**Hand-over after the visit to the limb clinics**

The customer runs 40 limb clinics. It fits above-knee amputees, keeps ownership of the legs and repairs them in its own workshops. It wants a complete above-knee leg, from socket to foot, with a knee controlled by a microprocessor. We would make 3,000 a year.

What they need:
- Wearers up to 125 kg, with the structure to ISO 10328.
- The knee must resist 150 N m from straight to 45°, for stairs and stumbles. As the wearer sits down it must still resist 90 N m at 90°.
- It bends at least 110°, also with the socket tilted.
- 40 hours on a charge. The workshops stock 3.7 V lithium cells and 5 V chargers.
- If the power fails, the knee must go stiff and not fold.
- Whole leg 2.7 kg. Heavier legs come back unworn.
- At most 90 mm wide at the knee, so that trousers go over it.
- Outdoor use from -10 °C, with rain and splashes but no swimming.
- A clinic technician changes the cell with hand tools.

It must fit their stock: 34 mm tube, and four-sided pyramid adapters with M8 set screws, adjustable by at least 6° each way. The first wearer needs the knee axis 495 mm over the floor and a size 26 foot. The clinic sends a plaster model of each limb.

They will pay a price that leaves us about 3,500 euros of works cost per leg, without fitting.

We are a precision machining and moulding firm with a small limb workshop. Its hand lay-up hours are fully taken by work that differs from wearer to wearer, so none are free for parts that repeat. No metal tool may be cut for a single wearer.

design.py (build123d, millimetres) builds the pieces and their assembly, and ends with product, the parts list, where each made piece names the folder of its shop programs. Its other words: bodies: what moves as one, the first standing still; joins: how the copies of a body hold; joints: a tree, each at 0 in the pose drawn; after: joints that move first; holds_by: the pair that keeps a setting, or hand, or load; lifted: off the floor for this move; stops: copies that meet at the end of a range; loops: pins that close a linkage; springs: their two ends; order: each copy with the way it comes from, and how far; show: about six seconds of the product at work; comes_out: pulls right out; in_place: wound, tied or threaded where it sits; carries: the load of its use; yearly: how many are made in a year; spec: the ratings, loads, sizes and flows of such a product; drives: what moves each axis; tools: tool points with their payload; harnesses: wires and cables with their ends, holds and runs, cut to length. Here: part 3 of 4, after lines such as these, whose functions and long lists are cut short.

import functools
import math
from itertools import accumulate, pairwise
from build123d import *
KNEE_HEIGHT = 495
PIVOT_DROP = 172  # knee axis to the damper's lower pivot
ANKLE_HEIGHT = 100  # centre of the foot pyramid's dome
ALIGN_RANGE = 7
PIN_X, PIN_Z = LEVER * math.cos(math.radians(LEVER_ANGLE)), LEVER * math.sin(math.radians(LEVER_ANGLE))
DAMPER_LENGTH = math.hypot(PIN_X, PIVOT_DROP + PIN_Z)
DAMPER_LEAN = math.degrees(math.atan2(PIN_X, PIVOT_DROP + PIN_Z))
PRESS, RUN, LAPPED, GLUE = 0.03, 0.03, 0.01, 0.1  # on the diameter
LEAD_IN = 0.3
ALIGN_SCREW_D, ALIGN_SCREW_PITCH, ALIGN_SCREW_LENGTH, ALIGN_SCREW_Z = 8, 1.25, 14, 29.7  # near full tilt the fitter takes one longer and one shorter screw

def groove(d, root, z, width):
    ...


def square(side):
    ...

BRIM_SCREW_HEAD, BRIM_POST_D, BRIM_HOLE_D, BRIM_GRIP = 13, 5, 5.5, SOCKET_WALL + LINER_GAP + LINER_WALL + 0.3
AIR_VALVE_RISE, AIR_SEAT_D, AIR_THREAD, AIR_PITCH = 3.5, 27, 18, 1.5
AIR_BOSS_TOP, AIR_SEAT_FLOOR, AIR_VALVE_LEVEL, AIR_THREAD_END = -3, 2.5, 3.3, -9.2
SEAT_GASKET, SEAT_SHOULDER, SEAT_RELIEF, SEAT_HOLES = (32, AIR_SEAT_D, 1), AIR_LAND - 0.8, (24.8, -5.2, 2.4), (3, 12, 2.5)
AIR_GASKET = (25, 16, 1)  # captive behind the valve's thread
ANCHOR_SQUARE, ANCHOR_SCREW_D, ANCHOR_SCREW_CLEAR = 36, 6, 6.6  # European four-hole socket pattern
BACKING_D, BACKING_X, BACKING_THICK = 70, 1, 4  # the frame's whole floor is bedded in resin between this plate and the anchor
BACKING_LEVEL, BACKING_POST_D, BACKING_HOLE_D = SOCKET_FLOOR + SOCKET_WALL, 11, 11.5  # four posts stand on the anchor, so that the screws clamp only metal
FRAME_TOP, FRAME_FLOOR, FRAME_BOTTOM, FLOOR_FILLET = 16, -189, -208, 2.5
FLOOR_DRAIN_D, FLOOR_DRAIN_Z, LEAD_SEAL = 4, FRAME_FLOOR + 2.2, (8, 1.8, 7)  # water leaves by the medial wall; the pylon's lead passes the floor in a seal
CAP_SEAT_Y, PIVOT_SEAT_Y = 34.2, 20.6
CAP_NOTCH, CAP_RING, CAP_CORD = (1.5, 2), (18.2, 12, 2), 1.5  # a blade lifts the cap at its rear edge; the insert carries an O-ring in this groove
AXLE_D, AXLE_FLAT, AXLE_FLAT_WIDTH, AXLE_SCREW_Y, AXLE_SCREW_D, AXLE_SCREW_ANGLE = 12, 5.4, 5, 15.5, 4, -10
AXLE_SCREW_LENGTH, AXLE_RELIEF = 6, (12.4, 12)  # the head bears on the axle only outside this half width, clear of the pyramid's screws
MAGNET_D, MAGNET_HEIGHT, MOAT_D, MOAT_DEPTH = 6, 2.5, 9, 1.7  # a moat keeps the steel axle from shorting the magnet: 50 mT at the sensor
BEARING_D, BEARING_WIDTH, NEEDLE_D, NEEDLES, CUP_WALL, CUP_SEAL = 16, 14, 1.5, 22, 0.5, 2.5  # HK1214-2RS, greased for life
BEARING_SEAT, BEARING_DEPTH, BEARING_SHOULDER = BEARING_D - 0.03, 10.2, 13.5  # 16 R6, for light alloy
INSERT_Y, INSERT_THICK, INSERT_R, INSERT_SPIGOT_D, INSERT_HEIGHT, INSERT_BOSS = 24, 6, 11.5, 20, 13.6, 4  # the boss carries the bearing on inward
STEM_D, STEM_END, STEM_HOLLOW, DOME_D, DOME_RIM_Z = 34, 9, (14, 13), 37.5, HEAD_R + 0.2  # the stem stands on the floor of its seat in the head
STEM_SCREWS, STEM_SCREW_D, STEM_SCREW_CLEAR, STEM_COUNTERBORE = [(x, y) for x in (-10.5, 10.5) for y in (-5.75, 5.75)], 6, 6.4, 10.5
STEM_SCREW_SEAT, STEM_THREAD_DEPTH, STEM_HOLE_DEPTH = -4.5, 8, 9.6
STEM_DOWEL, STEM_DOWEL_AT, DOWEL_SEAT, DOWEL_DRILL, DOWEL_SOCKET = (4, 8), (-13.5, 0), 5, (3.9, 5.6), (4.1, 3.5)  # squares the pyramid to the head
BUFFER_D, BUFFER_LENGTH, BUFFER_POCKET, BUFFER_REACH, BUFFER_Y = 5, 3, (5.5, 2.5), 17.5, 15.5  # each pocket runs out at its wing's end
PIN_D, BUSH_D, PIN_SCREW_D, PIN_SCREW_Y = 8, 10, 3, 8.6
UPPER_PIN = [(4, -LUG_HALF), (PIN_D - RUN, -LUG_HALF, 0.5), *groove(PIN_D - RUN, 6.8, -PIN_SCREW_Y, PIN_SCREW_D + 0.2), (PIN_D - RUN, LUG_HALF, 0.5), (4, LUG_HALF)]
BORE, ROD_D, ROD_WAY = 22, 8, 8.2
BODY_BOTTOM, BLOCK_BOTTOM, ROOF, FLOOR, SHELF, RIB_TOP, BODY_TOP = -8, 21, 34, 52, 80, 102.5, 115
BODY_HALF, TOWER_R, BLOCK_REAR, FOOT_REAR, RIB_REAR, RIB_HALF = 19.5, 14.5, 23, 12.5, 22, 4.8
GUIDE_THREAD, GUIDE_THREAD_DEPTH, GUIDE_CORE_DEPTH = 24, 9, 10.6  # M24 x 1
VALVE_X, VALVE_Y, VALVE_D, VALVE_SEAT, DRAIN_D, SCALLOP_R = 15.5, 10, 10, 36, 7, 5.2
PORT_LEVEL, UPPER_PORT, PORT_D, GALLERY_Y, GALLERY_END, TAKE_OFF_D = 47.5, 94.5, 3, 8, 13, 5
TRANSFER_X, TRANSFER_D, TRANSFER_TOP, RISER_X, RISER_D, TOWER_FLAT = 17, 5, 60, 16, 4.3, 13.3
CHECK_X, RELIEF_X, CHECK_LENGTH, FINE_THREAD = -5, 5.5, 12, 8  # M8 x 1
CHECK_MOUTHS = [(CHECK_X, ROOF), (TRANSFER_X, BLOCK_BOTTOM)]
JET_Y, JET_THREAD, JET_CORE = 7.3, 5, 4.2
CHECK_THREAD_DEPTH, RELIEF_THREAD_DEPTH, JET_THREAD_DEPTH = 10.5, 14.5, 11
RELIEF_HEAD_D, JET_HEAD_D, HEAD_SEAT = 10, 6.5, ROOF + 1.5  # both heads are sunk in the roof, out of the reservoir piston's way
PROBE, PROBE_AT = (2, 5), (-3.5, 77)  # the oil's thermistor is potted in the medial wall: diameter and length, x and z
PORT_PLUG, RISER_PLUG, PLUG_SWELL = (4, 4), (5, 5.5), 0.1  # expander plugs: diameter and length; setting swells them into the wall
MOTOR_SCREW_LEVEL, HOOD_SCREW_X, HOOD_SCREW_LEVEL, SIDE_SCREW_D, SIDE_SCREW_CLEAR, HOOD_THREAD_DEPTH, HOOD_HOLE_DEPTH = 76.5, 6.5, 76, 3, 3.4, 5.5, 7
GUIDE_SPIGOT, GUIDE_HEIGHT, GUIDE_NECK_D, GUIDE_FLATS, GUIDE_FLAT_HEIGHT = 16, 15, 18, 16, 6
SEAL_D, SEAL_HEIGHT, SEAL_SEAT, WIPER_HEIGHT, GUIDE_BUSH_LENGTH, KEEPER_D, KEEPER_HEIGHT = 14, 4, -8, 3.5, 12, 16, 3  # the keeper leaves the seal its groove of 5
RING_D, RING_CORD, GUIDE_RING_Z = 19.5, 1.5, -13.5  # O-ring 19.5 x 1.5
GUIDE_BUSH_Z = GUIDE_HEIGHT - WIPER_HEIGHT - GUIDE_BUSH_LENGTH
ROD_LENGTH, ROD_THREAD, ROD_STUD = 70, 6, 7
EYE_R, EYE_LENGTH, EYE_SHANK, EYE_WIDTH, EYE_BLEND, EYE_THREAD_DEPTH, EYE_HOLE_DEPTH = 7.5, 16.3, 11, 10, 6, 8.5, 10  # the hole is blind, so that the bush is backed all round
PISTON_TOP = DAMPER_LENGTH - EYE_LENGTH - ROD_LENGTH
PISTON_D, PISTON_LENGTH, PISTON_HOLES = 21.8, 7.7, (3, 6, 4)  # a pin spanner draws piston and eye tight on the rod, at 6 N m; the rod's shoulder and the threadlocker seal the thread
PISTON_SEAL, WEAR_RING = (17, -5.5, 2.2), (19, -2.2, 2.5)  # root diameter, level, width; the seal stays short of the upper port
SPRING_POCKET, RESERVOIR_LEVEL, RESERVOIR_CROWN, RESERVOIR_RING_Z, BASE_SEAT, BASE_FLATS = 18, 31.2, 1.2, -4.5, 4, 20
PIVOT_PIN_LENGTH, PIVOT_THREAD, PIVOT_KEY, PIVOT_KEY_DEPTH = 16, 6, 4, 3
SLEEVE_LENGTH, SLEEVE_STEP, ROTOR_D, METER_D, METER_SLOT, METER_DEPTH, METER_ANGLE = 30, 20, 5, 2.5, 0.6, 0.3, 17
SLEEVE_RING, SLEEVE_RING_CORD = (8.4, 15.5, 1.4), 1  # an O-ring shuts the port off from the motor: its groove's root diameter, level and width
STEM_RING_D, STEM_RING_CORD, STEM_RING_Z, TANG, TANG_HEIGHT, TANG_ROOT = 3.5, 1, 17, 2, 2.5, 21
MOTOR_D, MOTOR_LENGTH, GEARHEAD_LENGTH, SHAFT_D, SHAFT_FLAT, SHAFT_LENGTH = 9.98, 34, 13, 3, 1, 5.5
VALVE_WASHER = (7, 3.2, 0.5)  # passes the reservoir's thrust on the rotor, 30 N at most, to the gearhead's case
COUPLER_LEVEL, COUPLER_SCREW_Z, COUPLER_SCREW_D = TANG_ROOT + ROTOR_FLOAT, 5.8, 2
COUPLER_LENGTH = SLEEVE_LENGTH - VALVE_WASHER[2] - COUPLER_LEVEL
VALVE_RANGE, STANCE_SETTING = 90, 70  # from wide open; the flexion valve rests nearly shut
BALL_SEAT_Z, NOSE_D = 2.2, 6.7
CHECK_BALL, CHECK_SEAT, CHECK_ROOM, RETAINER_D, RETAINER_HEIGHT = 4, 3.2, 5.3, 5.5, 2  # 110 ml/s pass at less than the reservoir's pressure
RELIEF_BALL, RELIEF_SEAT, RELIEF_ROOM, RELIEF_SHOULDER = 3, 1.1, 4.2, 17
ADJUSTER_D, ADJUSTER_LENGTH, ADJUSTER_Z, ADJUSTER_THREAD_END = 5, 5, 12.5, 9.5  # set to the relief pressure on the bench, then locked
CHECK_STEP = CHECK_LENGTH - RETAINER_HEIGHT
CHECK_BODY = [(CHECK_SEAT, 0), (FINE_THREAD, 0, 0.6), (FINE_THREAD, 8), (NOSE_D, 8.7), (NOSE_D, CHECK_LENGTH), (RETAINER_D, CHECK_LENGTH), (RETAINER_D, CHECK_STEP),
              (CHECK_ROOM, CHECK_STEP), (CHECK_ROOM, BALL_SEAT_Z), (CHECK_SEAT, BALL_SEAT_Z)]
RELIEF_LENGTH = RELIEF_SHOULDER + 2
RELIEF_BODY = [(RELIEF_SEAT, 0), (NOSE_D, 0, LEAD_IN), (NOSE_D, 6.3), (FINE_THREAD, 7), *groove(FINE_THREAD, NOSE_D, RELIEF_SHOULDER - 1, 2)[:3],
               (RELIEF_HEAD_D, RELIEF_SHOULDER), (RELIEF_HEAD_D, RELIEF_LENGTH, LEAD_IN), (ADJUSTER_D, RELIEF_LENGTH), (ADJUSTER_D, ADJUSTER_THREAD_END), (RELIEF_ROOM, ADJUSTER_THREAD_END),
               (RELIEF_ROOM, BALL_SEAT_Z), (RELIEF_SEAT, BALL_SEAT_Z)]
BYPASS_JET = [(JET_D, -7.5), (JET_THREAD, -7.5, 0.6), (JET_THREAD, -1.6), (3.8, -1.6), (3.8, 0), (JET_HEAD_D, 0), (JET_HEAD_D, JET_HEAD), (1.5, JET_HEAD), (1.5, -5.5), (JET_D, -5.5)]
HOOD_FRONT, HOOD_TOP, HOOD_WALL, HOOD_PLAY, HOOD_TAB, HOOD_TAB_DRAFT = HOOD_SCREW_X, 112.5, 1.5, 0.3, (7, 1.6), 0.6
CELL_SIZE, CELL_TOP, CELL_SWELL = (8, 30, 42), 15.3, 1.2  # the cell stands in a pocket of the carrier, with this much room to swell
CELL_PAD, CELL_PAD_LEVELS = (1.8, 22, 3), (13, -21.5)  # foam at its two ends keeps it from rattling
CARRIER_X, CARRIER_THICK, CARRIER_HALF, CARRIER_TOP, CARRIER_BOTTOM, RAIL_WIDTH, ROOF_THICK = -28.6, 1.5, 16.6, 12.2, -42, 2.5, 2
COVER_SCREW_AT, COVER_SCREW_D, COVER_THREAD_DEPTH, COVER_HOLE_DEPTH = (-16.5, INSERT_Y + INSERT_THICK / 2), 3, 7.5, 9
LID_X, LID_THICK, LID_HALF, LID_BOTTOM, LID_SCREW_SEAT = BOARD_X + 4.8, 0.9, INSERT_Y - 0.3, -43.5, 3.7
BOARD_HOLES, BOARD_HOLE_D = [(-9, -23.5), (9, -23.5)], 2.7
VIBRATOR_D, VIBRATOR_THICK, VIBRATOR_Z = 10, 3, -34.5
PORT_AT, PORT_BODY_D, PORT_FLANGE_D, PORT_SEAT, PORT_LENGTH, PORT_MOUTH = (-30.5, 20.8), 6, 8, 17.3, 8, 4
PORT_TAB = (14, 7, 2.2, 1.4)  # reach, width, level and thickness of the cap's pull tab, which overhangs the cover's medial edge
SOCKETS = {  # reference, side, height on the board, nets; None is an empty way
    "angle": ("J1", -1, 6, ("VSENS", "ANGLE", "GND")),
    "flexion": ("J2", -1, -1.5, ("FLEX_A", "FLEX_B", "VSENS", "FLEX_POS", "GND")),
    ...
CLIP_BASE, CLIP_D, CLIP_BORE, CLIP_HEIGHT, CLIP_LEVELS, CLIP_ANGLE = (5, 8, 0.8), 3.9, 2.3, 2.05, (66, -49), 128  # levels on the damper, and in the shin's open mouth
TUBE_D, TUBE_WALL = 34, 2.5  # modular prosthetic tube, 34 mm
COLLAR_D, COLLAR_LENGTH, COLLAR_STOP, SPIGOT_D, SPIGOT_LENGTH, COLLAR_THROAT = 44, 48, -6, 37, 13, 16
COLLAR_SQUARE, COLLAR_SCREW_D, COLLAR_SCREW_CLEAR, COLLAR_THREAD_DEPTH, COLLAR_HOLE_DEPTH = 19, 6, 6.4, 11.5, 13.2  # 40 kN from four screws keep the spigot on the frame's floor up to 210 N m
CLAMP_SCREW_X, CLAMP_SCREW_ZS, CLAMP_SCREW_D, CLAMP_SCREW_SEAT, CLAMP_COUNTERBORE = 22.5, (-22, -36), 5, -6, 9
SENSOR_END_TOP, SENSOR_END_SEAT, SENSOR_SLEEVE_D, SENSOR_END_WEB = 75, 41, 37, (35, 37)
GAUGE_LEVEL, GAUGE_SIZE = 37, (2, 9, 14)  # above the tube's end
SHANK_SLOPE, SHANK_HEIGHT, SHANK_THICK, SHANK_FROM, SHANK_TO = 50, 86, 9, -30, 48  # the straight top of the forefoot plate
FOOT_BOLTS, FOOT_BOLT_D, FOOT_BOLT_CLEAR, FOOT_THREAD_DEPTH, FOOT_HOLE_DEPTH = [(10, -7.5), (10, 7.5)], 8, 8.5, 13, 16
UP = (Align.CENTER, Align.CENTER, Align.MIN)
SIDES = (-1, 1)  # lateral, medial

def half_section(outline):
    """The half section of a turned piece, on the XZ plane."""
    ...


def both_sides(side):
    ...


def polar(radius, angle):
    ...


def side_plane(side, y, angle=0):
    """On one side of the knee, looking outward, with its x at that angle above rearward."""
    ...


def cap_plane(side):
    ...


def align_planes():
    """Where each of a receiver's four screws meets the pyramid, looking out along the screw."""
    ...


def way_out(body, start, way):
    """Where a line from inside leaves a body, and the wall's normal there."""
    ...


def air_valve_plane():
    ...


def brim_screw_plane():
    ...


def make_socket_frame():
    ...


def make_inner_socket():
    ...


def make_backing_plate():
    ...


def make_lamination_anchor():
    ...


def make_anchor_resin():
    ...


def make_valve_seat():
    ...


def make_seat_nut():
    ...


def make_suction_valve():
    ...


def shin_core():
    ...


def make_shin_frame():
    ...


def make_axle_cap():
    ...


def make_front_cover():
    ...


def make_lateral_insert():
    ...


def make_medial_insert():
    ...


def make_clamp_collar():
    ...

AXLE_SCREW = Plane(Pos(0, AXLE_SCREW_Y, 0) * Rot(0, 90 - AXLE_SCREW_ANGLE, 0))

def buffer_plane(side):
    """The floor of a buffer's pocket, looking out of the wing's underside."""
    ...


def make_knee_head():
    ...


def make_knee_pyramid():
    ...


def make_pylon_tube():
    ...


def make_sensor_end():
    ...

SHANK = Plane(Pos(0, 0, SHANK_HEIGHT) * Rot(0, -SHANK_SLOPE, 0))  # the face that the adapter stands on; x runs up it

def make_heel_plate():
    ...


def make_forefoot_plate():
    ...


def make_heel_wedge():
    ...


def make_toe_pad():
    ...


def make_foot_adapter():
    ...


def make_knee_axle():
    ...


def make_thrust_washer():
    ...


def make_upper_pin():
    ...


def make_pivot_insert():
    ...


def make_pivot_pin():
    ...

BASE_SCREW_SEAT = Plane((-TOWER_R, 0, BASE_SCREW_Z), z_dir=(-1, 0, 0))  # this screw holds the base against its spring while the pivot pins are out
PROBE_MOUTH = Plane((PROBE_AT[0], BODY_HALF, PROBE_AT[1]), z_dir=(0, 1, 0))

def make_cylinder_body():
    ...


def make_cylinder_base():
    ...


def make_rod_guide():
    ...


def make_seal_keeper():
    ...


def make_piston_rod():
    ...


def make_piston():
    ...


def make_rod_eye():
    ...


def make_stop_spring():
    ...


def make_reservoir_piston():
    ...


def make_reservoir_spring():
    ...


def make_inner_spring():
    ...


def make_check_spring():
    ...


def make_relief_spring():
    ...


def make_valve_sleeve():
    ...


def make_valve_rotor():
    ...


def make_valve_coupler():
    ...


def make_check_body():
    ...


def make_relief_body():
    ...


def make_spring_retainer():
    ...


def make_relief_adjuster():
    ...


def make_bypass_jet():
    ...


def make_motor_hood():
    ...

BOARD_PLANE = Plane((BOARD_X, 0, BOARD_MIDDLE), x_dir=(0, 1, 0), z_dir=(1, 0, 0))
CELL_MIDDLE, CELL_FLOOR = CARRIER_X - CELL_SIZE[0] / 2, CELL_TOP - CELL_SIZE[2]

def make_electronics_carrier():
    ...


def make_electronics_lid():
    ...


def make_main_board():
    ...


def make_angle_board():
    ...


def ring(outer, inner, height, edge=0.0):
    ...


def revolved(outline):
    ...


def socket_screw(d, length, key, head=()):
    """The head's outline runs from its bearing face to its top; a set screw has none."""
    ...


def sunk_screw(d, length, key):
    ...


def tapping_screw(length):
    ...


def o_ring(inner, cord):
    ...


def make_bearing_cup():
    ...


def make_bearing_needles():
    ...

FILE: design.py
def make_gearmotor():
    return revolved([(SHAFT_D + 0.05, 0), (MOTOR_D, 0, LEAD_IN), *groove(MOTOR_D, 9.4, GEARHEAD_LENGTH, 0.4), *groove(MOTOR_D, 9.4, MOTOR_LENGTH - 6, 0.4),
                     (MOTOR_D, MOTOR_LENGTH, 0.5), (0, MOTOR_LENGTH), (0, 5.05), (5.05, 5.05), (5.05, 3.95), (SHAFT_D + 0.05, 3.95)])


def make_gearmotor_shaft():
    with BuildPart() as shaft:
        revolve(half_section([(0, -SHAFT_LENGTH), (SHAFT_D - 0.01, -SHAFT_LENGTH, 0.2), (SHAFT_D - 0.01, 4), (5, 4), (5, 5), (0, 5)]), Axis.Z)
        with Locations((SHAFT_FLAT, 0, -1)):
            Box(1, SHAFT_D, SHAFT_LENGTH, align=(Align.MIN, Align.CENTER, Align.MAX), mode=Mode.SUBTRACT)
    return shaft.part


def make_wear_ring():
    with BuildPart() as band:
        add(ring(BORE - RUN, WEAR_RING[0], WEAR_RING[2] - 0.1))
        Box(BORE, 1, 3 * WEAR_RING[2], align=(Align.MAX, Align.CENTER, Align.CENTER), mode=Mode.SUBTRACT)
    return band.part


def make_cell():
    with BuildPart() as cell:
        Box(*CELL_SIZE, align=(Align.MAX, Align.CENTER, Align.MAX))
        fillet(cell.edges().filter_by(Axis.Z), 2.4)
    return cell.part


def make_strain_gauge():
    with BuildPart() as gauge:  # a half bridge under its sealing pad, on the tube's inner wall
        with Locations((TUBE_D / 2 - TUBE_WALL, 0)):
            Box(*GAUGE_SIZE, align=(Align.MAX, Align.CENTER, Align.MIN))
        Cylinder(TUBE_D / 2 - TUBE_WALL, GAUGE_SIZE[2], align=UP, mode=Mode.INTERSECT)
    return gauge.part


def make_cable_clip():
    with BuildPart() as clip:
        Box(*CLIP_BASE, align=UP)
        with BuildSketch(Plane.XZ), Locations((0, CLIP_HEIGHT)):
            Circle(CLIP_D / 2)
            Circle(CLIP_BORE / 2, mode=Mode.SUBTRACT)
        extrude(amount=2, both=True)
    return clip.part


def make_port_cap():
    reach, width, level, thick = PORT_TAB
    with BuildPart() as cap:
        revolve(half_section([(0, -2.5), (PORT_MOUTH + 0.2, -2.5, 0.5), (PORT_MOUTH + 0.2, 0.8), (PORT_FLANGE_D, 0.8), (PORT_FLANGE_D, level + thick), (0, level + thick)]), Axis.Z)
        with BuildSketch(Plane.XY.offset(level)):
            SlotCenterPoint((0, reach / 2), (0, reach), width)
        extrude(amount=thick)
    return cap.part


def make_port_nut():
    with BuildPart() as nut:
        with BuildSketch():
            RegularPolygon(PORT_FLANGE_D / 2, 6, major_radius=False)
        extrude(amount=-1.5)
        Hole(PORT_BODY_D / 2)
    return nut.part


# ---- Places
KNEE = Pos(0, 0, KNEE_HEIGHT)
ANKLE = Pos(0, 0, ANKLE_HEIGHT)
COLLAR = KNEE * Pos(0, 0, FRAME_BOTTOM)
TUBE = ANKLE * Pos(0, 0, SENSOR_END_SEAT)
PIVOT = KNEE * Pos(0, 0, -PIVOT_DROP)
DAMPER = PIVOT * Rot(0, DAMPER_LEAN, 0)
GUIDE = DAMPER * Pos(0, 0, BODY_TOP)
CROWN = DAMPER * Pos(0, 0, PISTON_TOP)
EYE = DAMPER * Pos(0, 0, DAMPER_LENGTH) * Rot(90, 0, 0)
RESERVOIR = DAMPER * Pos(0, 0, RESERVOIR_LEVEL)
FLIP = Rot(180, 0, 0)
SLEEVES = [DAMPER * Pos(VALVE_X, side * VALVE_Y, VALVE_SEAT) for side in SIDES]  # flexion, extension
ROTORS = [SLEEVES[0] * Rot(0, 0, STANCE_SETTING), SLEEVES[1]]
CHECKS = [DAMPER * Pos(x, 0, ROOF) for x in (CHECK_X, TRANSFER_X)]
RELIEF = DAMPER * Pos(RELIEF_X, 0, HEAD_SEAT + RELIEF_SHOULDER) * FLIP
INSERTS = [KNEE * side_plane(side, INSERT_Y).location for side in SIDES]
CAPS = [KNEE * cap_plane(side).location for side in SIDES]
PORT = KNEE * Pos(*PORT_AT, PORT_SEAT)
AIR = KNEE * air_valve_plane().location
BRIM = KNEE * brim_screw_plane().location


def outward(side, y):
    return side_plane(side, y).location


def on_wall(angle, z):
    """On the shin's inner wall, at an angle from the rear: z points inward, y along the shin."""
    point, normal = way_out(shin_core(), (0, 0, z), polar(1, angle))
    return KNEE * Plane(point, x_dir=normal.cross(Vector(0, 0, 1)), z_dir=-normal).location


def lead_clips(side):
    """The clips at both ends of a motor lead's moving loop."""
    return DAMPER * Pos(-1, 0, CLIP_LEVELS[0]) * outward(side, BODY_HALF), on_wall(side * CLIP_ANGLE, CLIP_LEVELS[1]) * Pos(0, 0, 0.15)


def seated(ball, seat):
    return Pos(0, 0, BALL_SEAT_Z + math.sqrt(ball**2 - seat**2) / 2)


if __name__ == "__main__":
    align_screw = socket_screw(ALIGN_SCREW_D, ALIGN_SCREW_LENGTH, 4)
    foot_bolt = socket_screw(FOOT_BOLT_D, 20, 5, [(14, 0), (14, 0.7), 7, (6.4, 4.4)])
    clamp_screw = socket_screw(CLAMP_SCREW_D, 16, 4, [(8.5, 0), (8.5, 5, 0.4)])
    collar_screw, stem_screw = [socket_screw(d, length, 5, [(10, 0), (10, 6, 0.5)]) for d, length in ((COLLAR_SCREW_D, 16), (STEM_SCREW_D, 20))]
    anchor_screw, cell_pad = sunk_screw(ANCHOR_SCREW_D, 12, 4), Box(*CELL_PAD, align=(Align.MAX, Align.CENTER, Align.CENTER))
    hood_screw, cover_screw = [socket_screw(3, length, 2, [(5.7, 0), (5.7, 0.3), 3, (2.6, 1.65)]) for length in (6, 12)]
    lid_screw, ball = tapping_screw(9.5), Sphere(CHECK_BALL / 2)
    bore_ring, stem_ring, sleeve_ring = o_ring(RING_D, RING_CORD), o_ring(STEM_RING_D, STEM_RING_CORD), o_ring(SLEEVE_RING[0], SLEEVE_RING_CORD)
    port_plug = ring(PORT_PLUG[0] + PLUG_SWELL, 0, PORT_PLUG[1], 0.2)
    pivot_bush = revolved([(PIN_D, -1, 0.4), (15, -1), (15, 0), (BUSH_D, 0), (BUSH_D, 6.5, 0.3), (PIN_D, 6.5)])
    rod_seal = revolved([(8.4, 0), (13.6, 0), (SEAL_D + 0.6, 3.3), (13.3, SEAL_HEIGHT), (12.2, SEAL_HEIGHT), (11, 2.2), (9.8, SEAL_HEIGHT), (8.7, SEAL_HEIGHT), (ROD_D - 0.6, 3.3)])
    wiper = revolved([(9.5, 0), (SEAL_D, 0, 0.2), (SEAL_D, WIPER_HEIGHT), (10, WIPER_HEIGHT), (ROD_D - 0.4, WIPER_HEIGHT + 0.5), (ROD_D - 0.4, WIPER_HEIGHT - 0.3), (9.5, 1.5)])
    umbrella = revolved([(0, -0.5), (4, -0.5, 0.6), (4, 1), (3, 1), (3, 3), (14, 3), (14, 3.4), 16, (0, 5)])
    port = revolved([(0, -PORT_LENGTH), (PORT_BODY_D, -PORT_LENGTH, 0.4), (PORT_BODY_D, 0), (PORT_FLANGE_D, 0), (PORT_FLANGE_D, 0.8), (PORT_MOUTH, 0.8), (PORT_MOUTH, -4), (0, -4)])
    piston_seal = revolved([(PISTON_SEAL[0] - 0.4, 0, 0.6), (BORE + 0.4, 0, 0.4), (BORE + 0.4, 2, 0.4), (PISTON_SEAL[0] - 0.4, 2, 0.6)])
    brim_screw = socket_screw(4, 5, 2.5, [(BRIM_SCREW_HEAD, 0), (BRIM_SCREW_HEAD, 0.6), 10, (3.6, 2.6)])
    brim_post = revolved([(0, -BRIM_GRIP - 1.2), (BRIM_SCREW_HEAD, -BRIM_GRIP - 1.2, 0.7), (BRIM_SCREW_HEAD, -BRIM_GRIP), (BRIM_POST_D, -BRIM_GRIP), (BRIM_POST_D, -0.7), (4, -0.7), (4, -6.2), (0, -6.2)])
    axle_cap, thrust_washer, cup, needles = make_axle_cap(), make_thrust_washer(), make_bearing_cup(), make_bearing_needles()
    sleeve, rotor, coupler, gearmotor, shaft = make_valve_sleeve(), make_valve_rotor(), make_valve_coupler(), make_gearmotor(), make_gearmotor_shaft()
    check_body, check_spring, retainer = make_check_body(), make_check_spring(), make_spring_retainer()
    pivot_insert, pivot_pin, gauge = make_pivot_insert(), make_pivot_pin(), make_strain_gauge()

    assembly = Compound(children=[
        Location() * make_heel_plate(),  # Heel plate-1
        Location() * make_toe_pad(),  # Toe pad-1
        Location() * make_heel_wedge(),  # Heel wedge-1
        Location() * make_forefoot_plate(),  # Forefoot plate-1
        ANKLE * make_foot_adapter(),  # Foot adapter-1
        *[SHANK.location * Pos(*spot, -SHANK_THICK) * FLIP * foot_bolt for spot in FOOT_BOLTS],  # Foot bolt
        *[centre * plane.offset(ALIGN_SCREW_LENGTH).location * align_screw for centre in (ANKLE, KNEE) for plane in align_planes()],  # Alignment screw
        ANKLE * make_sensor_end(),  # Sensor end-1
        TUBE * make_pylon_tube(),  # Pylon tube-1
        *[TUBE * Pos(0, 0, GAUGE_LEVEL) * Rot(0, 0, angle) * gauge for angle in (180, 0)],  # Strain gauge
        COLLAR * make_clamp_collar(),  # Clamp collar-1
        *[COLLAR * Pos(CLAMP_SCREW_X, CLAMP_SCREW_SEAT, z) * Rot(90, 0, 0) * clamp_screw for z in CLAMP_SCREW_ZS],  # Clamp screw
        KNEE * make_shin_frame(),  # Shin frame-1
        *[KNEE * Pos(*spot, FRAME_FLOOR) * collar_screw for spot in square(COLLAR_SQUARE)],  # Collar screw
        COLLAR * Pos(0, 0, SPIGOT_LENGTH) * ring(LEAD_SEAL[0] + 1, *LEAD_SEAL[1:], 0.8),  # Lead seal-1
        KNEE * Pos(0, -INSERT_Y, 0) * make_lateral_insert(),  # Lateral insert-1
        KNEE * Pos(0, INSERT_Y, 0) * make_medial_insert(),  # Medial insert-1
        *[place * Pos(0, 0, BEARING_DEPTH - BEARING_WIDTH / 2) * cup for place in INSERTS],  # Bearing cup
        *[place * Pos(0, 0, BEARING_DEPTH - BEARING_WIDTH / 2) * needles for place in INSERTS],  # Bearing needles
        *[place * Pos(0, 0, -INSERT_BOSS) * FLIP * thrust_washer for place in INSERTS],  # Thrust washer
        *[place * Pos(0, 0, CAP_RING[1]) * o_ring(CAP_RING[0], CAP_CORD) for place in INSERTS],  # Cap ring
        *[place * axle_cap for place in CAPS],  # Axle cap
        *[PIVOT * outward(side, PIVOT_SEAT_Y) * pivot_insert for side in SIDES],  # Pivot insert
        *[PIVOT * outward(side, PIVOT_SEAT_Y) * pivot_bush for side in SIDES],  # Pivot bush
        KNEE * make_knee_head(),  # Knee head-1
        KNEE * make_knee_pyramid(),  # Knee pyramid-1
        KNEE * Pos(*STEM_DOWEL_AT, STEM_END - DOWEL_SEAT) * ring(STEM_DOWEL[0], 0, STEM_DOWEL[1], 0.4),  # Pyramid dowel-1
        *[KNEE * Pos(*spot, STEM_SCREW_SEAT) * FLIP * stem_screw for spot in STEM_SCREWS],  # Pyramid screw
        *[KNEE * buffer_plane(side).location * ring(BUFFER_D, 0, BUFFER_LENGTH) for side in SIDES],  # Flexion buffer
        KNEE * Rot(0, -AXLE_SCREW_ANGLE, 0) * Rot(90, 0, 0) * make_knee_axle(),  # Knee axle-1
        KNEE * AXLE_SCREW.offset(AXLE_FLAT + AXLE_SCREW_LENGTH).location * socket_screw(AXLE_SCREW_D, AXLE_SCREW_LENGTH, 2),  # Axle screw-1
        CAPS[0] * FLIP * ring(MAGNET_D, 0, MAGNET_HEIGHT, 0.15),  # Angle magnet-1
        EYE * make_upper_pin(),  # Upper pin-1
        KNEE * Pos(PIN_X + UPPER_PIN[3][0] / 2 + 5, PIN_SCREW_Y, PIN_Z) * Rot(0, 90, 0) * socket_screw(PIN_SCREW_D, 5, 1.5),  # Pin screw-1
        DAMPER * make_cylinder_body(),  # Cylinder body-1
        DAMPER * make_cylinder_base(),  # Cylinder base-1
        DAMPER * BASE_SCREW_SEAT.location * sunk_screw(SIDE_SCREW_D, 8, 2),  # Base screw-1
        *[DAMPER * outward(side, BASE_FLATS / 2) * pivot_pin for side in SIDES],  # Pivot pin
        *[DAMPER * Pos(-TOWER_R, side * GALLERY_Y, PORT_LEVEL) * Rot(0, 90, 0) * port_plug for side in SIDES],  # Port plug
        DAMPER * Pos(RIB_REAR, 0, UPPER_PORT) * Rot(0, -90, 0) * port_plug,  # Port plug-3
        DAMPER * Pos(VALVE_X, BODY_HALF, PORT_LEVEL) * Rot(90, 0, 0) * port_plug,  # Port plug-4
        DAMPER * Pos(RISER_X, 0, RIB_TOP) * FLIP * ring(RISER_PLUG[0] + PLUG_SWELL, 0, RISER_PLUG[1], 0.2),  # Riser plug-1
        DAMPER * Pos(TRANSFER_X, 0, BLOCK_BOTTOM) * FLIP * socket_screw(FINE_THREAD, 8, 4),  # Fill plug-1
        *[place * check_body for place in CHECKS],  # Check body
        *[place * seated(CHECK_BALL, CHECK_SEAT) * ball for place in CHECKS],  # Check ball
        *[place * Pos(0, 0, CHECK_STEP) * FLIP * check_spring for place in CHECKS],  # Check spring
        *[place * Pos(0, 0, CHECK_STEP) * retainer for place in CHECKS],  # Spring retainer
        RELIEF * make_relief_body(),  # Relief body-1
        RELIEF * seated(RELIEF_BALL, RELIEF_SEAT) * Sphere(RELIEF_BALL / 2),  # Relief ball-1
        RELIEF * Pos(0, 0, ADJUSTER_Z) * FLIP * make_relief_spring(),  # Relief spring-1
        RELIEF * Pos(0, 0, ADJUSTER_Z) * make_relief_adjuster(),  # Relief adjuster-1
        DAMPER * Pos(0, JET_Y, HEAD_SEAT) * FLIP * make_bypass_jet(),  # Bypass jet-1
        *[place * sleeve for place in SLEEVES],  # Valve sleeve
        *[place * Pos(0, 0, SLEEVE_RING[1]) * sleeve_ring for place in SLEEVES],  # Sleeve ring
        *[place * rotor for place in ROTORS],  # Valve rotor
        *[place * Pos(0, 0, STEM_RING_Z) * stem_ring for place in ROTORS],  # Stem ring
        *[place * Pos(0, 0, COUPLER_LEVEL) * coupler for place in ROTORS],  # Valve coupler
        *[place * Pos(SHAFT_FLAT + 2.5, 0, COUPLER_LEVEL + COUPLER_SCREW_Z) * Rot(0, 90, 0) * socket_screw(COUPLER_SCREW_D, 2.5, 0.9) for place in ROTORS],  # Coupler screw
        *[place * Pos(0, 0, COUPLER_LEVEL + COUPLER_LENGTH) * ring(*VALVE_WASHER) for place in ROTORS],  # Valve washer
        *[place * Pos(0, 0, SLEEVE_LENGTH) * shaft for place in ROTORS],  # Gearmotor shaft
        *[place * Pos(0, 0, SLEEVE_LENGTH) * gearmotor for place in SLEEVES],  # Gearmotor
        *[DAMPER * Pos(VALVE_X, 0, MOTOR_SCREW_LEVEL) * outward(side, VALVE_Y + MOTOR_D / 2 + 4) * socket_screw(SIDE_SCREW_D, 4, 1.5) for side in SIDES],  # Motor screw
        DAMPER * PROBE_MOUTH.location * FLIP * ring(PROBE[0], 0, PROBE[1], LEAD_IN),  # Oil thermistor-1
        DAMPER * make_motor_hood(),  # Motor hood-1
        *[DAMPER * Pos(HOOD_SCREW_X, 0, HOOD_SCREW_LEVEL) * outward(side, BODY_HALF + HOOD_TAB[1]) * hood_screw for side in SIDES],  # Hood screw
        GUIDE * make_rod_guide(),  # Rod guide-1
        GUIDE * Pos(0, 0, GUIDE_RING_Z) * bore_ring,  # Bore ring-1
        GUIDE * Pos(0, 0, GUIDE_BUSH_Z) * ring(BUSH_D, ROD_D, GUIDE_BUSH_LENGTH, LEAD_IN),  # Guide bush-1
        GUIDE * Pos(0, 0, GUIDE_HEIGHT - WIPER_HEIGHT) * wiper,  # Rod wiper-1
        GUIDE * Pos(0, 0, SEAL_SEAT) * FLIP * rod_seal,  # Rod seal-1
        GUIDE * Pos(0, 0, -GUIDE_SPIGOT) * make_seal_keeper(),  # Seal keeper-1
        CROWN * make_piston(),  # Piston-1
        CROWN * Pos(0, 0, PISTON_SEAL[1] - 1) * piston_seal,  # Piston seal-1
        CROWN * Pos(0, 0, WEAR_RING[1] - WEAR_RING[2] / 2 + 0.05) * make_wear_ring(),  # Wear ring-1
        CROWN * make_stop_spring(),  # Stop spring-1
        CROWN * make_piston_rod(),  # Piston rod-1
        EYE * make_rod_eye(),  # Rod eye-1
        EYE * Pos(0, 0, -EYE_WIDTH / 2) * ring(BUSH_D, PIN_D, EYE_WIDTH, LEAD_IN),  # Eye bush-1
        RESERVOIR * make_reservoir_piston(),  # Reservoir piston-1
        RESERVOIR * Pos(0, 0, RESERVOIR_RING_Z) * bore_ring,  # Bore ring-2
        DAMPER * Pos(0, 0, BASE_SEAT) * make_reservoir_spring(),  # Reservoir spring-1
        DAMPER * Pos(0, 0, BASE_SEAT) * make_inner_spring(),  # Inner spring-1
        KNEE * make_electronics_carrier(),  # Electronics carrier-1
        KNEE * BOARD_PLANE.location * make_main_board(),  # Main board-1
        KNEE * make_electronics_lid(),  # Electronics lid-1
        *[KNEE * BOARD_PLANE.location * Pos(*spot, LID_SCREW_SEAT) * lid_screw for spot in BOARD_HOLES],  # Lid screw
        KNEE * Pos(CARRIER_X, 0, CELL_TOP) * make_cell(),  # Cell-1
        *[KNEE * Pos(CARRIER_X - CELL_SIZE[0], 0, z) * cell_pad for z in CELL_PAD_LEVELS],  # Cell pad
        KNEE * Pos(CARRIER_X, 0, VIBRATOR_Z) * Rot(0, -90, 0) * ring(VIBRATOR_D, 0, VIBRATOR_THICK, LEAD_IN),  # Vibrator-1
        CAPS[0] * Pos(0, 0, INSERT_Y + INSERT_HEIGHT - CAP_SEAT_Y) * FLIP * make_angle_board(),  # Angle board-1
        *[place * make_cable_clip() for side in SIDES for place in lead_clips(side)],  # Cable clip
        KNEE * make_front_cover(),  # Front cover-1
        *[KNEE * Pos(*spot, PORT_SEAT) * cover_screw for spot in both_sides([COVER_SCREW_AT])],  # Cover screw
        PORT * port,  # Charging port-1
        KNEE * Pos(*PORT_AT, FRAME_TOP) * make_port_nut(),  # Port nut-1
        PORT * make_port_cap(),  # Port cap-1
        KNEE * make_lamination_anchor(),  # Lamination anchor-1
        KNEE * Pos(0, 0, BACKING_LEVEL) * make_backing_plate(),  # Backing plate-1
        *[KNEE * Pos(*spot, BACKING_LEVEL + BACKING_THICK) * anchor_screw for spot in square(ANCHOR_SQUARE)],  # Anchor screw
        KNEE * make_anchor_resin(),  # Anchor resin-1

        KNEE * make_socket_frame(),  # Socket frame-1
        KNEE * make_inner_socket(),  # Inner socket-1
        BRIM * brim_screw,  # Brim screw-1
        BRIM * brim_post,  # Brim post-1
        AIR * make_valve_seat(),  # Valve seat-1
        AIR * Pos(0, 0, SEAT_SHOULDER - 0.1) * ring(*SEAT_GASKET),  # Seat gasket-1
        AIR * make_seat_nut(),  # Seat nut-1
        AIR * Pos(0, 0, AIR_SEAT_FLOOR - 0.1) * ring(*AIR_GASKET),  # Valve gasket-1
        AIR * Pos(0, 0, AIR_VALVE_LEVEL) * make_suction_valve(),  # Suction valve-1
        AIR * Pos(0, 0, AIR_VALVE_LEVEL) * umbrella,  # Valve membrane-1
    ])


# ---- Product
def at(place, x=0.0, y=0.0, z=0.0):
    return [round(v, 3) for v in (place * Pos(x, y, z)).position]


def way(place, x=0.0, y=0.0, z=0.0):
    return [round(v, 6) for v in ((place * Pos(x, y, z)).position - place.position).normalized()]


def copies(*names, count=1):
    return [f"{name}-{k + 1}" for name in names for k in range(count)]


def put(names, side, travel):
    return {"put": [names] if isinstance(names, str) else names, "from": side, "travel": travel}


def group(name, first, *steps):
    return {"group": name, "steps": [{"put": [first] if isinstance(first, str) else first}, *steps]}


def thread(male, d, pitch, start, end):
    return {"male": male, "d": d, "pitch": pitch, "from": list(start), "to": list(end)}


def axial(male, d, pitch, start, end):
    return thread(male, d, pitch, (0, 0, start), (0, 0, end))


ALLOY, STAINLESS, HARD_STAINLESS, TITANIUM = "aluminium 7075-T6", "stainless steel 303", "stainless steel 420", "titanium Ti-6Al-4V"
# The piston and the rod eye are cut from tempered bar. The anchor, both pyramids and the sensor end are cut from titanium bar and anodised grey.
# The knee axle is the needles' race, and is hardened right through.
BLACK, CARBON, GRAPHITE, SILVER, GREY = "#1b1b1f plastic", "#2c2c2f paint", "#3f3e40 paint", "#c4c6c4 paint", "#a3a39f paint"
MADE = {
    "Toe pad": ("rubber NR", "black rubber"), "Foot adapter": (TITANIUM, "dark grey"), "Sensor end": (TITANIUM, "dark grey"), "Pylon tube": (ALLOY, "aluminium"),
    "Clamp collar": (ALLOY, "aluminium"), "Shin frame": (ALLOY, GRAPHITE), "Lateral insert": (ALLOY, "black anodised"), "Medial insert": (ALLOY, "black anodised"),
    "Thrust washer": ("acetal (POM)", BLACK), "Axle cap": ("aluminium 6061-T6", "aluminium"),
    "Pivot insert": (STAINLESS, "stainless steel"), "Knee head": (ALLOY, "aluminium"), "Knee pyramid": (TITANIUM, "dark grey"), "Knee axle": ("stainless steel 440C", "bright steel"),
    "Upper pin": ("alloy steel 42CrMo4", "blackened steel"), "Cylinder body": (ALLOY, "aluminium"), "Cylinder base": (ALLOY, "aluminium"), "Pivot pin": ("alloy steel 42CrMo4", "blackened steel"),
    "Check body": (STAINLESS, "stainless steel"), "Check spring": ("spring steel", "bright steel"), "Spring retainer": (STAINLESS, "stainless steel"),
    "Relief body": (STAINLESS, "stainless steel"), "Relief spring": ("spring steel", "bright steel"), "Relief adjuster": ("brass C360", "brass"), "Bypass jet": ("brass C360", "brass"),
    "Valve sleeve": (HARD_STAINLESS, "bright steel"), "Valve rotor": (HARD_STAINLESS, "bright steel"), "Valve coupler": ("brass C360", "brass"), "Motor hood": ("PC-ABS", GREY),
    "Rod guide": (ALLOY, "aluminium"), "Seal keeper": ("brass C360", "brass"), "Piston": ("alloy steel 42CrMo4", "bright steel"), "Stop spring": ("rubber NBR", "black rubber"),
    "Piston rod": ("alloy steel 42CrMo4", "chrome"), "Rod eye": ("alloy steel 42CrMo4", "nickel"), "Reservoir piston": (ALLOY, "aluminium"), "Reservoir spring": ("spring steel", "bright steel"),
    "Inner spring": ("spring steel", "bright steel"),
    "Electronics carrier": ("PC-ABS V0", BLACK), "Main board": ("FR4", "green"), "Angle board": ("FR4", "green"), "Electronics lid": ("PC-ABS V0", BLACK), "Front cover": ("PC-ABS", SILVER),
    "Lamination anchor": (TITANIUM, "dark grey"), "Backing plate": (ALLOY, "aluminium"), "Socket frame": ("cast epoxy", BLACK), "Inner socket": ("LDPE", "#b3a28e plastic"),
    "Valve seat": ("acetal (POM)", BLACK), "Seat nut": ("acetal (POM)", BLACK), "Suction valve": ("acetal (POM)", BLACK),
}
GEARMOTOR = "planetary gear motor 10 mm, 3 V 0.5 W, 64:1, with Hall position sensor"
NEEDLE_BEARING = "drawn cup needle bearing HK1214-2RS, sealed at both ends, 12 x 16 x 14"
SPRING_FOOT = "carbon spring foot module, size 26, for 125 kg, tested to ISO 10328"  # its maker bonds the two plates and the wedge; length and stiffness are ordered for the wearer
LINED = {"material": "mild steel strip with sintered bronze and PTFE lining", "finish": "dark grey"}
BOUGHT = {
    "Foot bolt": {"bought": "ISO7380 M8x20", "finish": "blackened steel"},
    "Heel plate": {"bought": SPRING_FOOT, "material": "carbon fibre epoxy laminate", "finish": CARBON, "grams": 85},
    "Forefoot plate": {"bought": SPRING_FOOT, "material": "carbon fibre epoxy laminate", "finish": CARBON, "grams": 99},
    "Heel wedge": {"bought": SPRING_FOOT, "material": "polyurethane rubber", "finish": "black rubber", "grams": 26},
    "Collar screw": {"bought": "ISO4762 M6x16", "finish": "zinc steel"},
    "Anchor screw": {"bought": "ISO10642 M6x12", "finish": "stainless steel"},
    "Pyramid screw": {"bought": "ISO4762 M6x20", "finish": "zinc steel"},  # 12.9, zinc flake
    "Pyramid dowel": {"bought": "ISO2338 4x8"},
    "Alignment screw": {"bought": "ISO4026 M8x14", "finish": "blackened steel"},
    "Clamp screw": {"bought": "ISO4762 M5x16"},
    "Axle screw": {"bought": "ISO4026 M4x6"},
    "Pin screw": {"bought": "ISO4026 M3x5"},
    "Base screw": {"bought": "ISO10642 M3x8"},
    "Cover screw": {"bought": "ISO7380 M3x12", "finish": "stainless steel"},
    "Coupler screw": {"bought": "ISO4026 M2x2.5"},
    "Motor screw": {"bought": "ISO4026 M3x4"},
    "Hood screw": {"bought": "ISO7380 M3x6"},
    "Lid screw": {"bought": "TAPPING 2.2x9.5"},
    "Check ball": {"bought": "BALL 4"},
    "Relief ball": {"bought": "BALL 3"},
    "Cap ring": {"bought": "ORING 18x1.5", "material": "rubber NBR"},
    "Stem ring": {"bought": "ORING 3.5x1", "material": "rubber NBR"},
    "Sleeve ring": {"bought": "ORING 8x1", "material": "rubber NBR"},
    "Bore ring": {"bought": "ORING 19.5x1.5", "material": "rubber NBR"},
    "Angle magnet": {"bought": "MAGNET 6x2.5"},  # magnetised across
    "Bearing cup": {"bought": NEEDLE_BEARING, "material": "case-hardened sheet steel", "finish": "bright steel", "grams": 5},
    "Bearing needles": {"bought": NEEDLE_BEARING, "material": "bearing steel 100Cr6 needles in a steel cage", "finish": "bright steel", "grams": 2.1},
    "Flexion buffer": {"bought": "polyurethane disc 5 x 3, 95 Shore A", "material": "polyurethane rubber", "finish": "black rubber", "grams": 0.07},
    "Valve washer": {"bought": "ptfe washer M3, 3.2 x 7 x 0.5", "material": "PTFE", "finish": "white plastic", "grams": 0.03},
    "Lead seal": {"bought": "slit cable seal for an 8 mm hole and a 2 mm lead", "material": "rubber NBR", "finish": "black rubber", "grams": 0.4},
    "Seat gasket": {"bought": "flat gasket 32 x 27 x 1", "material": "silicone", "finish": "black rubber", "grams": 0.3},
    "Pivot bush": {"bought": "PTFE-lined collar bush 8 x 10 x 7.5", **LINED, "grams": 2.3},
    "Guide bush": {"bought": "wrapped composite bush 8 x 10 x 12", **LINED, "grams": 2.5},
    "Eye bush": {"bought": "wrapped composite bush 8 x 10 x 10", **LINED, "grams": 2.1},
    "Port plug": {"bought": "expander plug 4 x 4, 350 bar", "material": "stainless steel", "finish": "bright steel", "grams": 0.3},
    "Riser plug": {"bought": "expander plug 5 x 5.5, 350 bar", "material": "stainless steel", "finish": "bright steel", "grams": 0.7},
    "Fill plug": {"bought": "taper screw plug DIN906 M8x1, steel, hexagon socket 4", "material": "steel", "finish": "zinc steel", "grams": 2.5, "threads": [axial(True, FINE_THREAD, 1, 0, -8)]},
    "Rod wiper": {"bought": "rod wiper 8 x 14 x 3.5, press-in", "material": "rubber NBR", "finish": "black rubber", "grams": 0.8},
    "Rod seal": {"bought": "hydraulic rod seal 8 x 14 x 4, polyurethane u-cup, 400 bar", "material": "polyurethane rubber 93 shore a", "finish": "blue", "grams": 0.4},
    "Piston seal": {"bought": "double-acting piston seal 22 x 17 x 2.2, low-friction glide ring on an O-ring, 400 bar", "material": "rubber NBR faced with PTFE", "finish": "brown plastic", "grams": 0.5},
    "Wear ring": {"bought": "split guide ring 22 x 19 x 2.5, PTFE and bronze", "material": "PTFE", "finish": "brown plastic", "grams": 0.7, "flexible": True},
    "Gearmotor": {"bought": GEARMOTOR, "material": "steel", "finish": "nickel", "grams": 14},
    "Gearmotor shaft": {"bought": GEARMOTOR, "material": "stainless steel", "finish": "bright steel", "grams": 0.6},
    "Cell": {"bought": "lithium-ion pouch cell 803040, 3.7 V, 1 Ah, with protection and thermistor", "material": "cell in aluminium foil", "finish": "aluminium", "grams": 20},
    "Cell pad": {"bought": "self-adhesive foam strip 22 x 3 x 1.8", "material": "foam", "finish": "black rubber", "grams": 0.02},
    "Oil thermistor": {"bought": "NTC thermistor probe 2 x 5, 10 kohm, to 150 C, with leads", "material": "epoxy resin", "finish": BLACK, "grams": 0.05},
    "Vibrator": {"bought": "coin vibration motor 10 x 3, 3 V 0.2 W", "material": "steel", "finish": "nickel", "grams": 1},
    "Strain gauge": {"bought": "foil strain gauge, half bridge 2 x 1000 ohm, sealed, with leads", "material": "polyimide", "finish": "#b5732a plastic", "grams": 0.3},
    "Charging port": {"bought": "miniature panel socket M6, 4 poles, 30 V 1 A", "material": "brass", "finish": "nickel", "grams": 1.5, "threads": [axial(True, PORT_BODY_D, 0.5, 0, -PORT_LENGTH)]},
    "Cable clip": {"bought": "bond-on cable clip for 2 mm", "material": "PA6", "finish": BLACK, "grams": 0.1},
    "Port nut": {"bought": "panel nut M6 x 0.5", "material": "brass", "finish": "nickel", "grams": 0.3, "threads": [axial(False, PORT_BODY_D, 0.5, 0, -1.5)]},
    "Port cap": {"bought": "dust cap with pull tab for a 4 mm socket", "material": "silicone", "finish": "#b4b6b4 plastic", "grams": 0.35},
    "Anchor resin": {"bought": "filled acrylic laminating resin", "material": "acrylic resin", "finish": BLACK, "grams": 25},
    "Brim screw": {"bought": "binding screw M4 x 5, head 13", "material": "stainless steel", "finish": "chrome", "grams": 2.3, "threads": [axial(True, 4, 0.7, 0, -5)]},
    "Brim post": {"bought": "binding sleeve nut M4, 5 x 6, head 13", "material": "stainless steel", "finish": "chrome", "grams": 1.6, "threads": [axial(False, 4, 0.7, -0.7, -6.2)]},
    "Valve gasket": {"bought": "flat gasket 25 x 16 x 1", "material": "silicone", "finish": "black rubber", "grams": 0.3},
    "Valve membrane": {"bought": "umbrella valve 14 mm", "material": "silicone", "finish": "#55555a plastic", "grams": 0.3},
}
PIECES = {name: {"folder": name.lower().replace(" ", "_"), "material": material, "finish": finish} for name, (material, finish) in MADE.items()} | BOUGHT
for name, threads in {
    "Cylinder body": [axial(False, GUIDE_THREAD, 1, BODY_TOP, BODY_TOP - GUIDE_THREAD_DEPTH),
                      thread(False, FINE_THREAD, 1, (RELIEF_X, 0, ROOF), (RELIEF_X, 0, ROOF + RELIEF_THREAD_DEPTH)),
                      *(thread(False, FINE_THREAD, 1, (x, 0, mouth), (x, 0, ROOF + CHECK_THREAD_DEPTH)) for x, mouth in CHECK_MOUTHS),
                      thread(False, JET_THREAD, 0.8, (0, JET_Y, ROOF), (0, JET_Y, ROOF + JET_THREAD_DEPTH))],
    "Rod guide": [axial(True, GUIDE_THREAD, 1, -7.5, -2)],
    "Check body": [axial(True, FINE_THREAD, 1, CHECK_BODY[3][1], 0)],
    "Relief body": [axial(True, FINE_THREAD, 1, RELIEF_BODY[2][1], RELIEF_SHOULDER - 2), axial(False, ADJUSTER_D, 0.8, RELIEF_LENGTH, ADJUSTER_THREAD_END)],
    "Relief adjuster": [axial(True, ADJUSTER_D, 0.8, 0, ADJUSTER_LENGTH)],
    "Bypass jet": [axial(True, JET_THREAD, 0.8, BYPASS_JET[0][1], -1.6)],
    "Piston rod": [axial(True, ROD_THREAD, 1, -ROD_STUD, -2), axial(True, ROD_THREAD, 1, ROD_LENGTH + ROD_STUD, ROD_LENGTH + 2)],
    "Piston": [axial(False, ROD_THREAD, 1, 0, -PISTON_LENGTH)],
    "Rod eye": [thread(False, ROD_THREAD, 1, (0, -EYE_LENGTH, 0), (0, EYE_THREAD_DEPTH - EYE_LENGTH, 0))],
    "Pivot pin": [axial(True, PIVOT_THREAD, 1, -8, -2)],
    "Cylinder base": [thread(False, PIVOT_THREAD, 1, (0, -BASE_FLATS / 2, 0), (0, BASE_FLATS / 2, 0))],
    "Valve seat": [axial(False, AIR_THREAD, AIR_PITCH, AIR_SEAT_FLOOR, AIR_THREAD_END), axial(True, AIR_SEAT_D, AIR_PITCH, AIR_SEAT_FLOOR, SEAT_RELIEF[1] + SEAT_RELIEF[2] / 2)],
    "Seat nut": [axial(False, AIR_SEAT_D, AIR_PITCH, AIR_BOSS_TOP, AIR_SEAT_FLOOR)],
    "Suction valve": [axial(True, AIR_THREAD, AIR_PITCH, -10, -2.4)],
}.items():
    PIECES[name]["threads"] = threads

ABOVE, BELOW, REAR, FRONT, ACROSS, LATERAL = [0, 0, 1], [0, 0, -1], [1, 0, 0], [-1, 0, 0], [0, 1, 0], [0, -1, 0]
ROD_END, BASE_END = way(DAMPER, z=1), way(DAMPER, z=-1)
PAIR = ((1, LATERAL, ACROSS), (2, ACROSS, LATERAL))  # copy, outward, inward
VALVES, KNEE_INSERTS = ("flexion valve", "extension valve"), ("Lateral insert-1", "Medial insert-1")
ALIGN_SCREWS = [(f"{end} screw {side}", body, f"Alignment screw-{4 * n + k + 1}", centre * plane.location)
                for n, (end, body, centre) in enumerate((("ankle", "shin", ANKLE), ("socket", "socket", KNEE)))
                for k, (side, plane) in enumerate(zip(("rear", "medial", "front", "lateral"), align_planes()))]
BACKED_OUT = 1260  # turn of an alignment screw that frees the whole tilt
TILTS = {"tilt": [-ALIGN_RANGE, ALIGN_RANGE], "lean": [-ALIGN_RANGE, ALIGN_RANGE], "turn": [-3, 3]}  # the screws square the turn again as they close


# ---- Wiring
# +5V, 0.5 A, fused: charger > charging port > J4 > charge regulator, 270 mA, which watches the cell's thermistor.
# VBAT, 3.0 to 4.2 V, 0.7 A at most: protected cell > BT1 > 1 A fuse > both regulators.
# It has a reserve of 220 mF. If cell, plug or fuse drops out, it gives 0.4 J, of which 0.1 shuts the flexion valve; the rest sounds the beeper.
# VMOT, 3.3 V, 0.6 A: two H-bridges > J2 and J5 > flexion and extension motor, 0.28 A each when stalled.
# +3V3, 0.25 A: processor, beeper, vibrator (J3).
# VSENS, 3.3 V, 34 mA, switched on for 3 ms in 20 and off at rest: angle sensor (J1), valve position sensors (J2, J5), oil thermistor (J5), strain bridge (J6) and its amplifier.
# With the oil at 70 C beeper and vibrator warn; at 85 C the valves go to the stance setting until it has cooled.
# Each lead from the shin ends in a loop beside the cell, which lets the carrier rise 60, clear of the shin, with all plugs in; the plugs are packed with silicone grease.
# Sensors (7 mA with the valves' moves), processor (3 mA) and motors (7 mA at 5000 strides a day) draw 17 mA, of the 25 that 40 hours allow.
# Before the cell is empty the valves go to the stance setting, where their stem rings hold them.
def taped(angle, z):
    return {"by": "tape", "on": "Shin frame-1", "at": at(on_wall(angle, z), z=1.2), "along": ABOVE}


def in_shin(*points, side=1):
    return [at(KNEE, x, side * y, z) for x, y, z in points]


def wire_end(copy, by, place, out, row, pitch=1):
    return {"on": copy, "by": by, "at": place, "out": out, "row": row, "pitch": pitch}


def lead(socket, laid, unit, run, wire, colours, amps, holds=None, **plug):
    """The wires from a unit to its socket on the main board."""
    ref, _, _, nets = SOCKETS[socket]
    ways = [(pin, net) for pin, net in enumerate(nets, 1) if net]
    cores = enumerate(zip(ways, colours.split(), amps), 1)
    return {"name": f"{socket.capitalize()} lead", "after": laid,
            "ends": {"unit": unit, "main": {"board": "Main board-1", "ref": ref, **plug}}, "holds": holds or {}, "runs": [run],
            "wires": [[net, f"unit.{core}", f"main.{pin}", f"{wire} {colour}", current] for core, ((pin, net), colour, current) in cores]}


def motor_lead(socket, side, copy):
    """Clipped to the damper at the bench, and into the shin's open mouth before the head goes in."""
    holds = {name: {"by": f"Cable clip-{side + k}", "at": at(place, z=CLIP_HEIGHT), "along": way(place, y=1)}
             for k, (name, place) in enumerate(zip(("damper", "shin"), lead_clips(side)), 2)}
    holds["shin"]["after"] = "Pivot pin-2"
    unit = wire_end(copy, "lead", at(DAMPER, 11.2, side * 12.5, 97), way(DAMPER, *polar(1, side * 150)), ROD_END, 0.8)
    run = ["unit", 42, at(DAMPER, 3, side * 18, 94), "damper", 112, *in_shin((-3, 24, -128), (-15, 24, -100), side=side),
           "shin", 100, *in_shin((-28, 23.5, -34), (-34, 21, -15), (-31.5, 23, 4), (-25, 26.5, -2), side=side), "main"]
    return lead(socket, holds["damper"]["by"], unit, run, "AWG32 silicone", "red blue orange white black", (0.28, 0.28, 0.01, 0.001, 0.01), holds)


def with_thermistor(harness):
    """The oil's thermistor shares the last two pins of a motor's plug."""
    harness["ends"]["oil"] = wire_end("Oil thermistor-1", "lead", at(DAMPER * PROBE_MOUTH.location), ACROSS, way(DAMPER, x=1), 0.8)
    harness["runs"].append(["oil", 20, at(DAMPER, -3, 25, 79), "damper"])
    harness["wires"] += [["OIL_HEAT", "oil.1", "main.6", "AWG32 PTFE yellow", 0.001], ["GND", "oil.2", "main.7", "AWG32 PTFE grey", 0.001]]
    return harness


GAUGE_EXITS = [at(TUBE, side * (TUBE_D / 2 - TUBE_WALL - 1.2), 0, GAUGE_LEVEL) for side in SIDES]
TRUNK_HOLDS = {"low": (175, -170), "calf": (160, -140), "middle": (153, -108), "high": (153, -75), "mouth": (153, -49)}
PYLON_PLUG = {"by": "M5 4", "at": at(TUBE, 0, -8, 98)}  # a sealed pair; the knee's half hangs in the collar's mouth
HARNESSES = [
    lead("cell", "@cell", wire_end("Cell-1", "lead", at(KNEE, CELL_MIDDLE, -CELL_SIZE[1] / 2, CELL_TOP - 1.6), LATERAL, REAR),
         ["unit", 60, *in_shin((-32, -19, 4), (-30, -18.5, -16), (-27, -24, -26)), "main"],
         "AWG28 PTFE", "red black yellow", (0.7, 0.7, 0.001), keyed="the only housing with eight ways"),
    lead("vibrator", "Vibrator-1", wire_end("Vibrator-1", "lead", at(KNEE, CARRIER_X - VIBRATOR_THICK / 2, -VIBRATOR_D / 2, VIBRATOR_Z), LATERAL, ABOVE),
         ["unit", 28, *in_shin((-28.2, -17, VIBRATOR_Z), (-25.2, -24, VIBRATOR_Z)), "main"],
         "AWG32 PTFE", "red blue", (0.07, 0.07)),
    lead("port", "Vibrator-1", wire_end("Charging port-1", "solder", at(PORT, z=-PORT_LENGTH), BELOW, ACROSS, 1.1),
         ["unit", 85, *in_shin((-30.5, 18.5, -20), (-28.5, 20.5, -37), (-27, 23.5, -20), (-25, 25.5, -10)), "main"],
         "AWG30 silicone", "black green white red", (0.3, 0.001, 0.001, 0.3)),
    lead("angle", "Angle board-1", {"board": "Angle board-1", "ref": "J1", "out": ACROSS},
         {"via": ["unit", 15.5, *in_shin((-18, -29, -2)), "cheek", 75,
                  *in_shin((-31, -24, -3), (-34, -19.5, -12), (-32.5, -19.5, -30), (-27.5, -24.5, -30), (-24.5, -27, -16)), "main"], "cover": "sleeve"},
         "AWG32 PTFE", "red white black", (0.01, 0.001, 0.01),
         {"cheek": {"by": "glue", "on": "Shin frame-1", "at": at(KNEE, -23.5, -27, -2), "along": way(Rot(0, 0, -30), x=-1), "after": "@angle sensor"}}, keyed="three ways; the cell's housing has eight"),
    motor_lead("flexion", -1, "Gearmotor-1"),
    with_thermistor(motor_lead("extension", 1, "Gearmotor-2")),
    lead("pylon", "Lead seal-1", PYLON_PLUG | {"on": "Clamp collar-1", "out": ABOVE, "mates": "Gauge lead.knee"},  # taped in while the shin is still empty
         {"via": ["unit", 46, "floor", 35, *in_shin((-8, 0, -185), (-16, 0, -184)), "low", 33, "calf", 34, "middle", 34, "high", 27, at(on_wall(153, -60), z=1.5),
                  "mouth", 90, *in_shin((-35, 18.5, -25), (-34, 19, -5), (-27.5, 23, -3), (-26, 25.5, -18)), "main"], "cover": "twisted"},
         "AWG30 PTFE", "red green white black", (0.004, 0.001, 0.001, 0.004),
         {name: taped(*place) for name, place in TRUNK_HOLDS.items()} | {"floor": {"by": "Lead seal-1", "at": at(COLLAR, z=SPIGOT_LENGTH + LEAD_SEAL[2] / 2), "along": ABOVE}}),
    # The gauges come with their leads, and get their plug at the bench. A bead of epoxy just inside the tube's open end takes all pull off them.
    {"name": "Gauge lead", "after": "Strain gauge-2",  # its slack brings the plug out of the tube, to be mated before the tube enters the clamp
     "ends": {"knee": PYLON_PLUG | {"on": "Pylon tube-1", "out": BELOW, "mates": "Pylon lead.unit", "after": "@pylon"},
              **{end: wire_end(f"Strain gauge-{k + 1}", "lead", GAUGE_EXITS[k], BELOW, ACROSS) for k, end in enumerate(("front", "rear"))}},
     "holds": {"fork": {"by": "glue", "on": "Pylon tube-1", "at": at(TUBE, 0, TUBE_D / 2 - TUBE_WALL - 1.4, 18), "along": ABOVE}},
     "runs": [*([end, 48, at(TUBE, side * 9, 8, 9), "fork"] for side, end in zip(SIDES, ("front", "rear"))),
              {"via": ["fork", 160, at(TUBE, 0, 12, 80), at(TUBE, 5, 7, 92), at(TUBE, 9, 2, 70), at(TUBE, 4, -4, 46), "knee"], "cover": "sleeve"}],
     "wires": [[net, f"knee.{pin}", f"{end}.{tab}", f"AWG30 PTFE {colour}", 0.002]
               for end, signal in (("front", ("BRIDGE_A", 2, "green")), ("rear", ("BRIDGE_B", 3, "white")))
               for tab, (net, pin, colour) in enumerate((("VSENS", 1, "red"), signal, ("GND", 4, "black")), 1)]},
]

product = {
    "name": "Microprocessor above-knee leg prosthesis",
    "yearly": 3000,  # legs on this series of knee; the inner socket, the windows and the pylon's length are fitted to each wearer
    "pieces": PIECES,
    "bodies": {
        "shin": [*copies("Shin frame", "Sensor end", "Pylon tube", "Clamp collar", "Lead seal", "Lateral insert", "Medial insert", "Electronics carrier", "Electronics lid",
                         "Main board", "Cell", "Vibrator", "Angle board", "Front cover", "Charging port", "Port nut", "Port cap"),
                 *copies("Strain gauge", "Clamp screw", "Bearing cup", "Cap ring", "Axle cap", "Pivot insert", "Pivot bush", "Lid screw", "Cover screw", "Cell pad", count=2),
                 *copies("Collar screw", count=4), "Cable clip-2", "Cable clip-4"],
        "foot": [*copies("Heel plate", "Toe pad", "Heel wedge", "Forefoot plate", "Foot adapter"), *copies("Foot bolt", count=2)],
        "knee head": [*copies("Knee head", "Knee pyramid", "Pyramid dowel", "Knee axle", "Axle screw", "Angle magnet", "Upper pin", "Pin screw"),
                      *copies("Bearing needles", "Thrust washer", "Flexion buffer", count=2), *copies("Pyramid screw", count=4)],
        "socket": [*copies("Socket frame", "Lamination anchor", "Backing plate", "Anchor resin", "Inner socket", "Brim screw", "Brim post", "Valve seat", "Seat gasket", "Seat nut"),
                   *copies("Anchor screw", count=4)],
        "suction valve": copies("Suction valve", "Valve gasket", "Valve membrane"),
        "cylinder": [*copies("Cylinder body", "Cylinder base", "Base screw", "Riser plug", "Fill plug", "Relief body", "Relief ball", "Relief spring", "Relief adjuster", "Bypass jet",
                             "Motor hood", "Rod guide", "Bore ring", "Guide bush", "Rod wiper", "Rod seal", "Seal keeper", "Reservoir spring", "Inner spring", "Oil thermistor"),
                     *copies("Pivot pin", "Check body", "Check ball", "Check spring", "Spring retainer", "Valve sleeve", "Sleeve ring", "Gearmotor", "Motor screw", "Hood screw", count=2),
                     *copies("Port plug", count=4), "Cable clip-1", "Cable clip-3"],
        "piston": copies("Piston rod", "Piston", "Piston seal", "Wear ring", "Stop spring", "Rod eye", "Eye bush"),
        "reservoir": ["Reservoir piston-1", "Bore ring-2"],
        **{valve: [f"{name}-{k + 1}" for name in ("Valve rotor", "Stem ring", "Valve coupler", "Coupler screw", "Valve washer", "Gearmotor shaft")] for k, valve in enumerate(VALVES)},
        **{name: [copy] for name, _, copy, _ in ALIGN_SCREWS},
    },
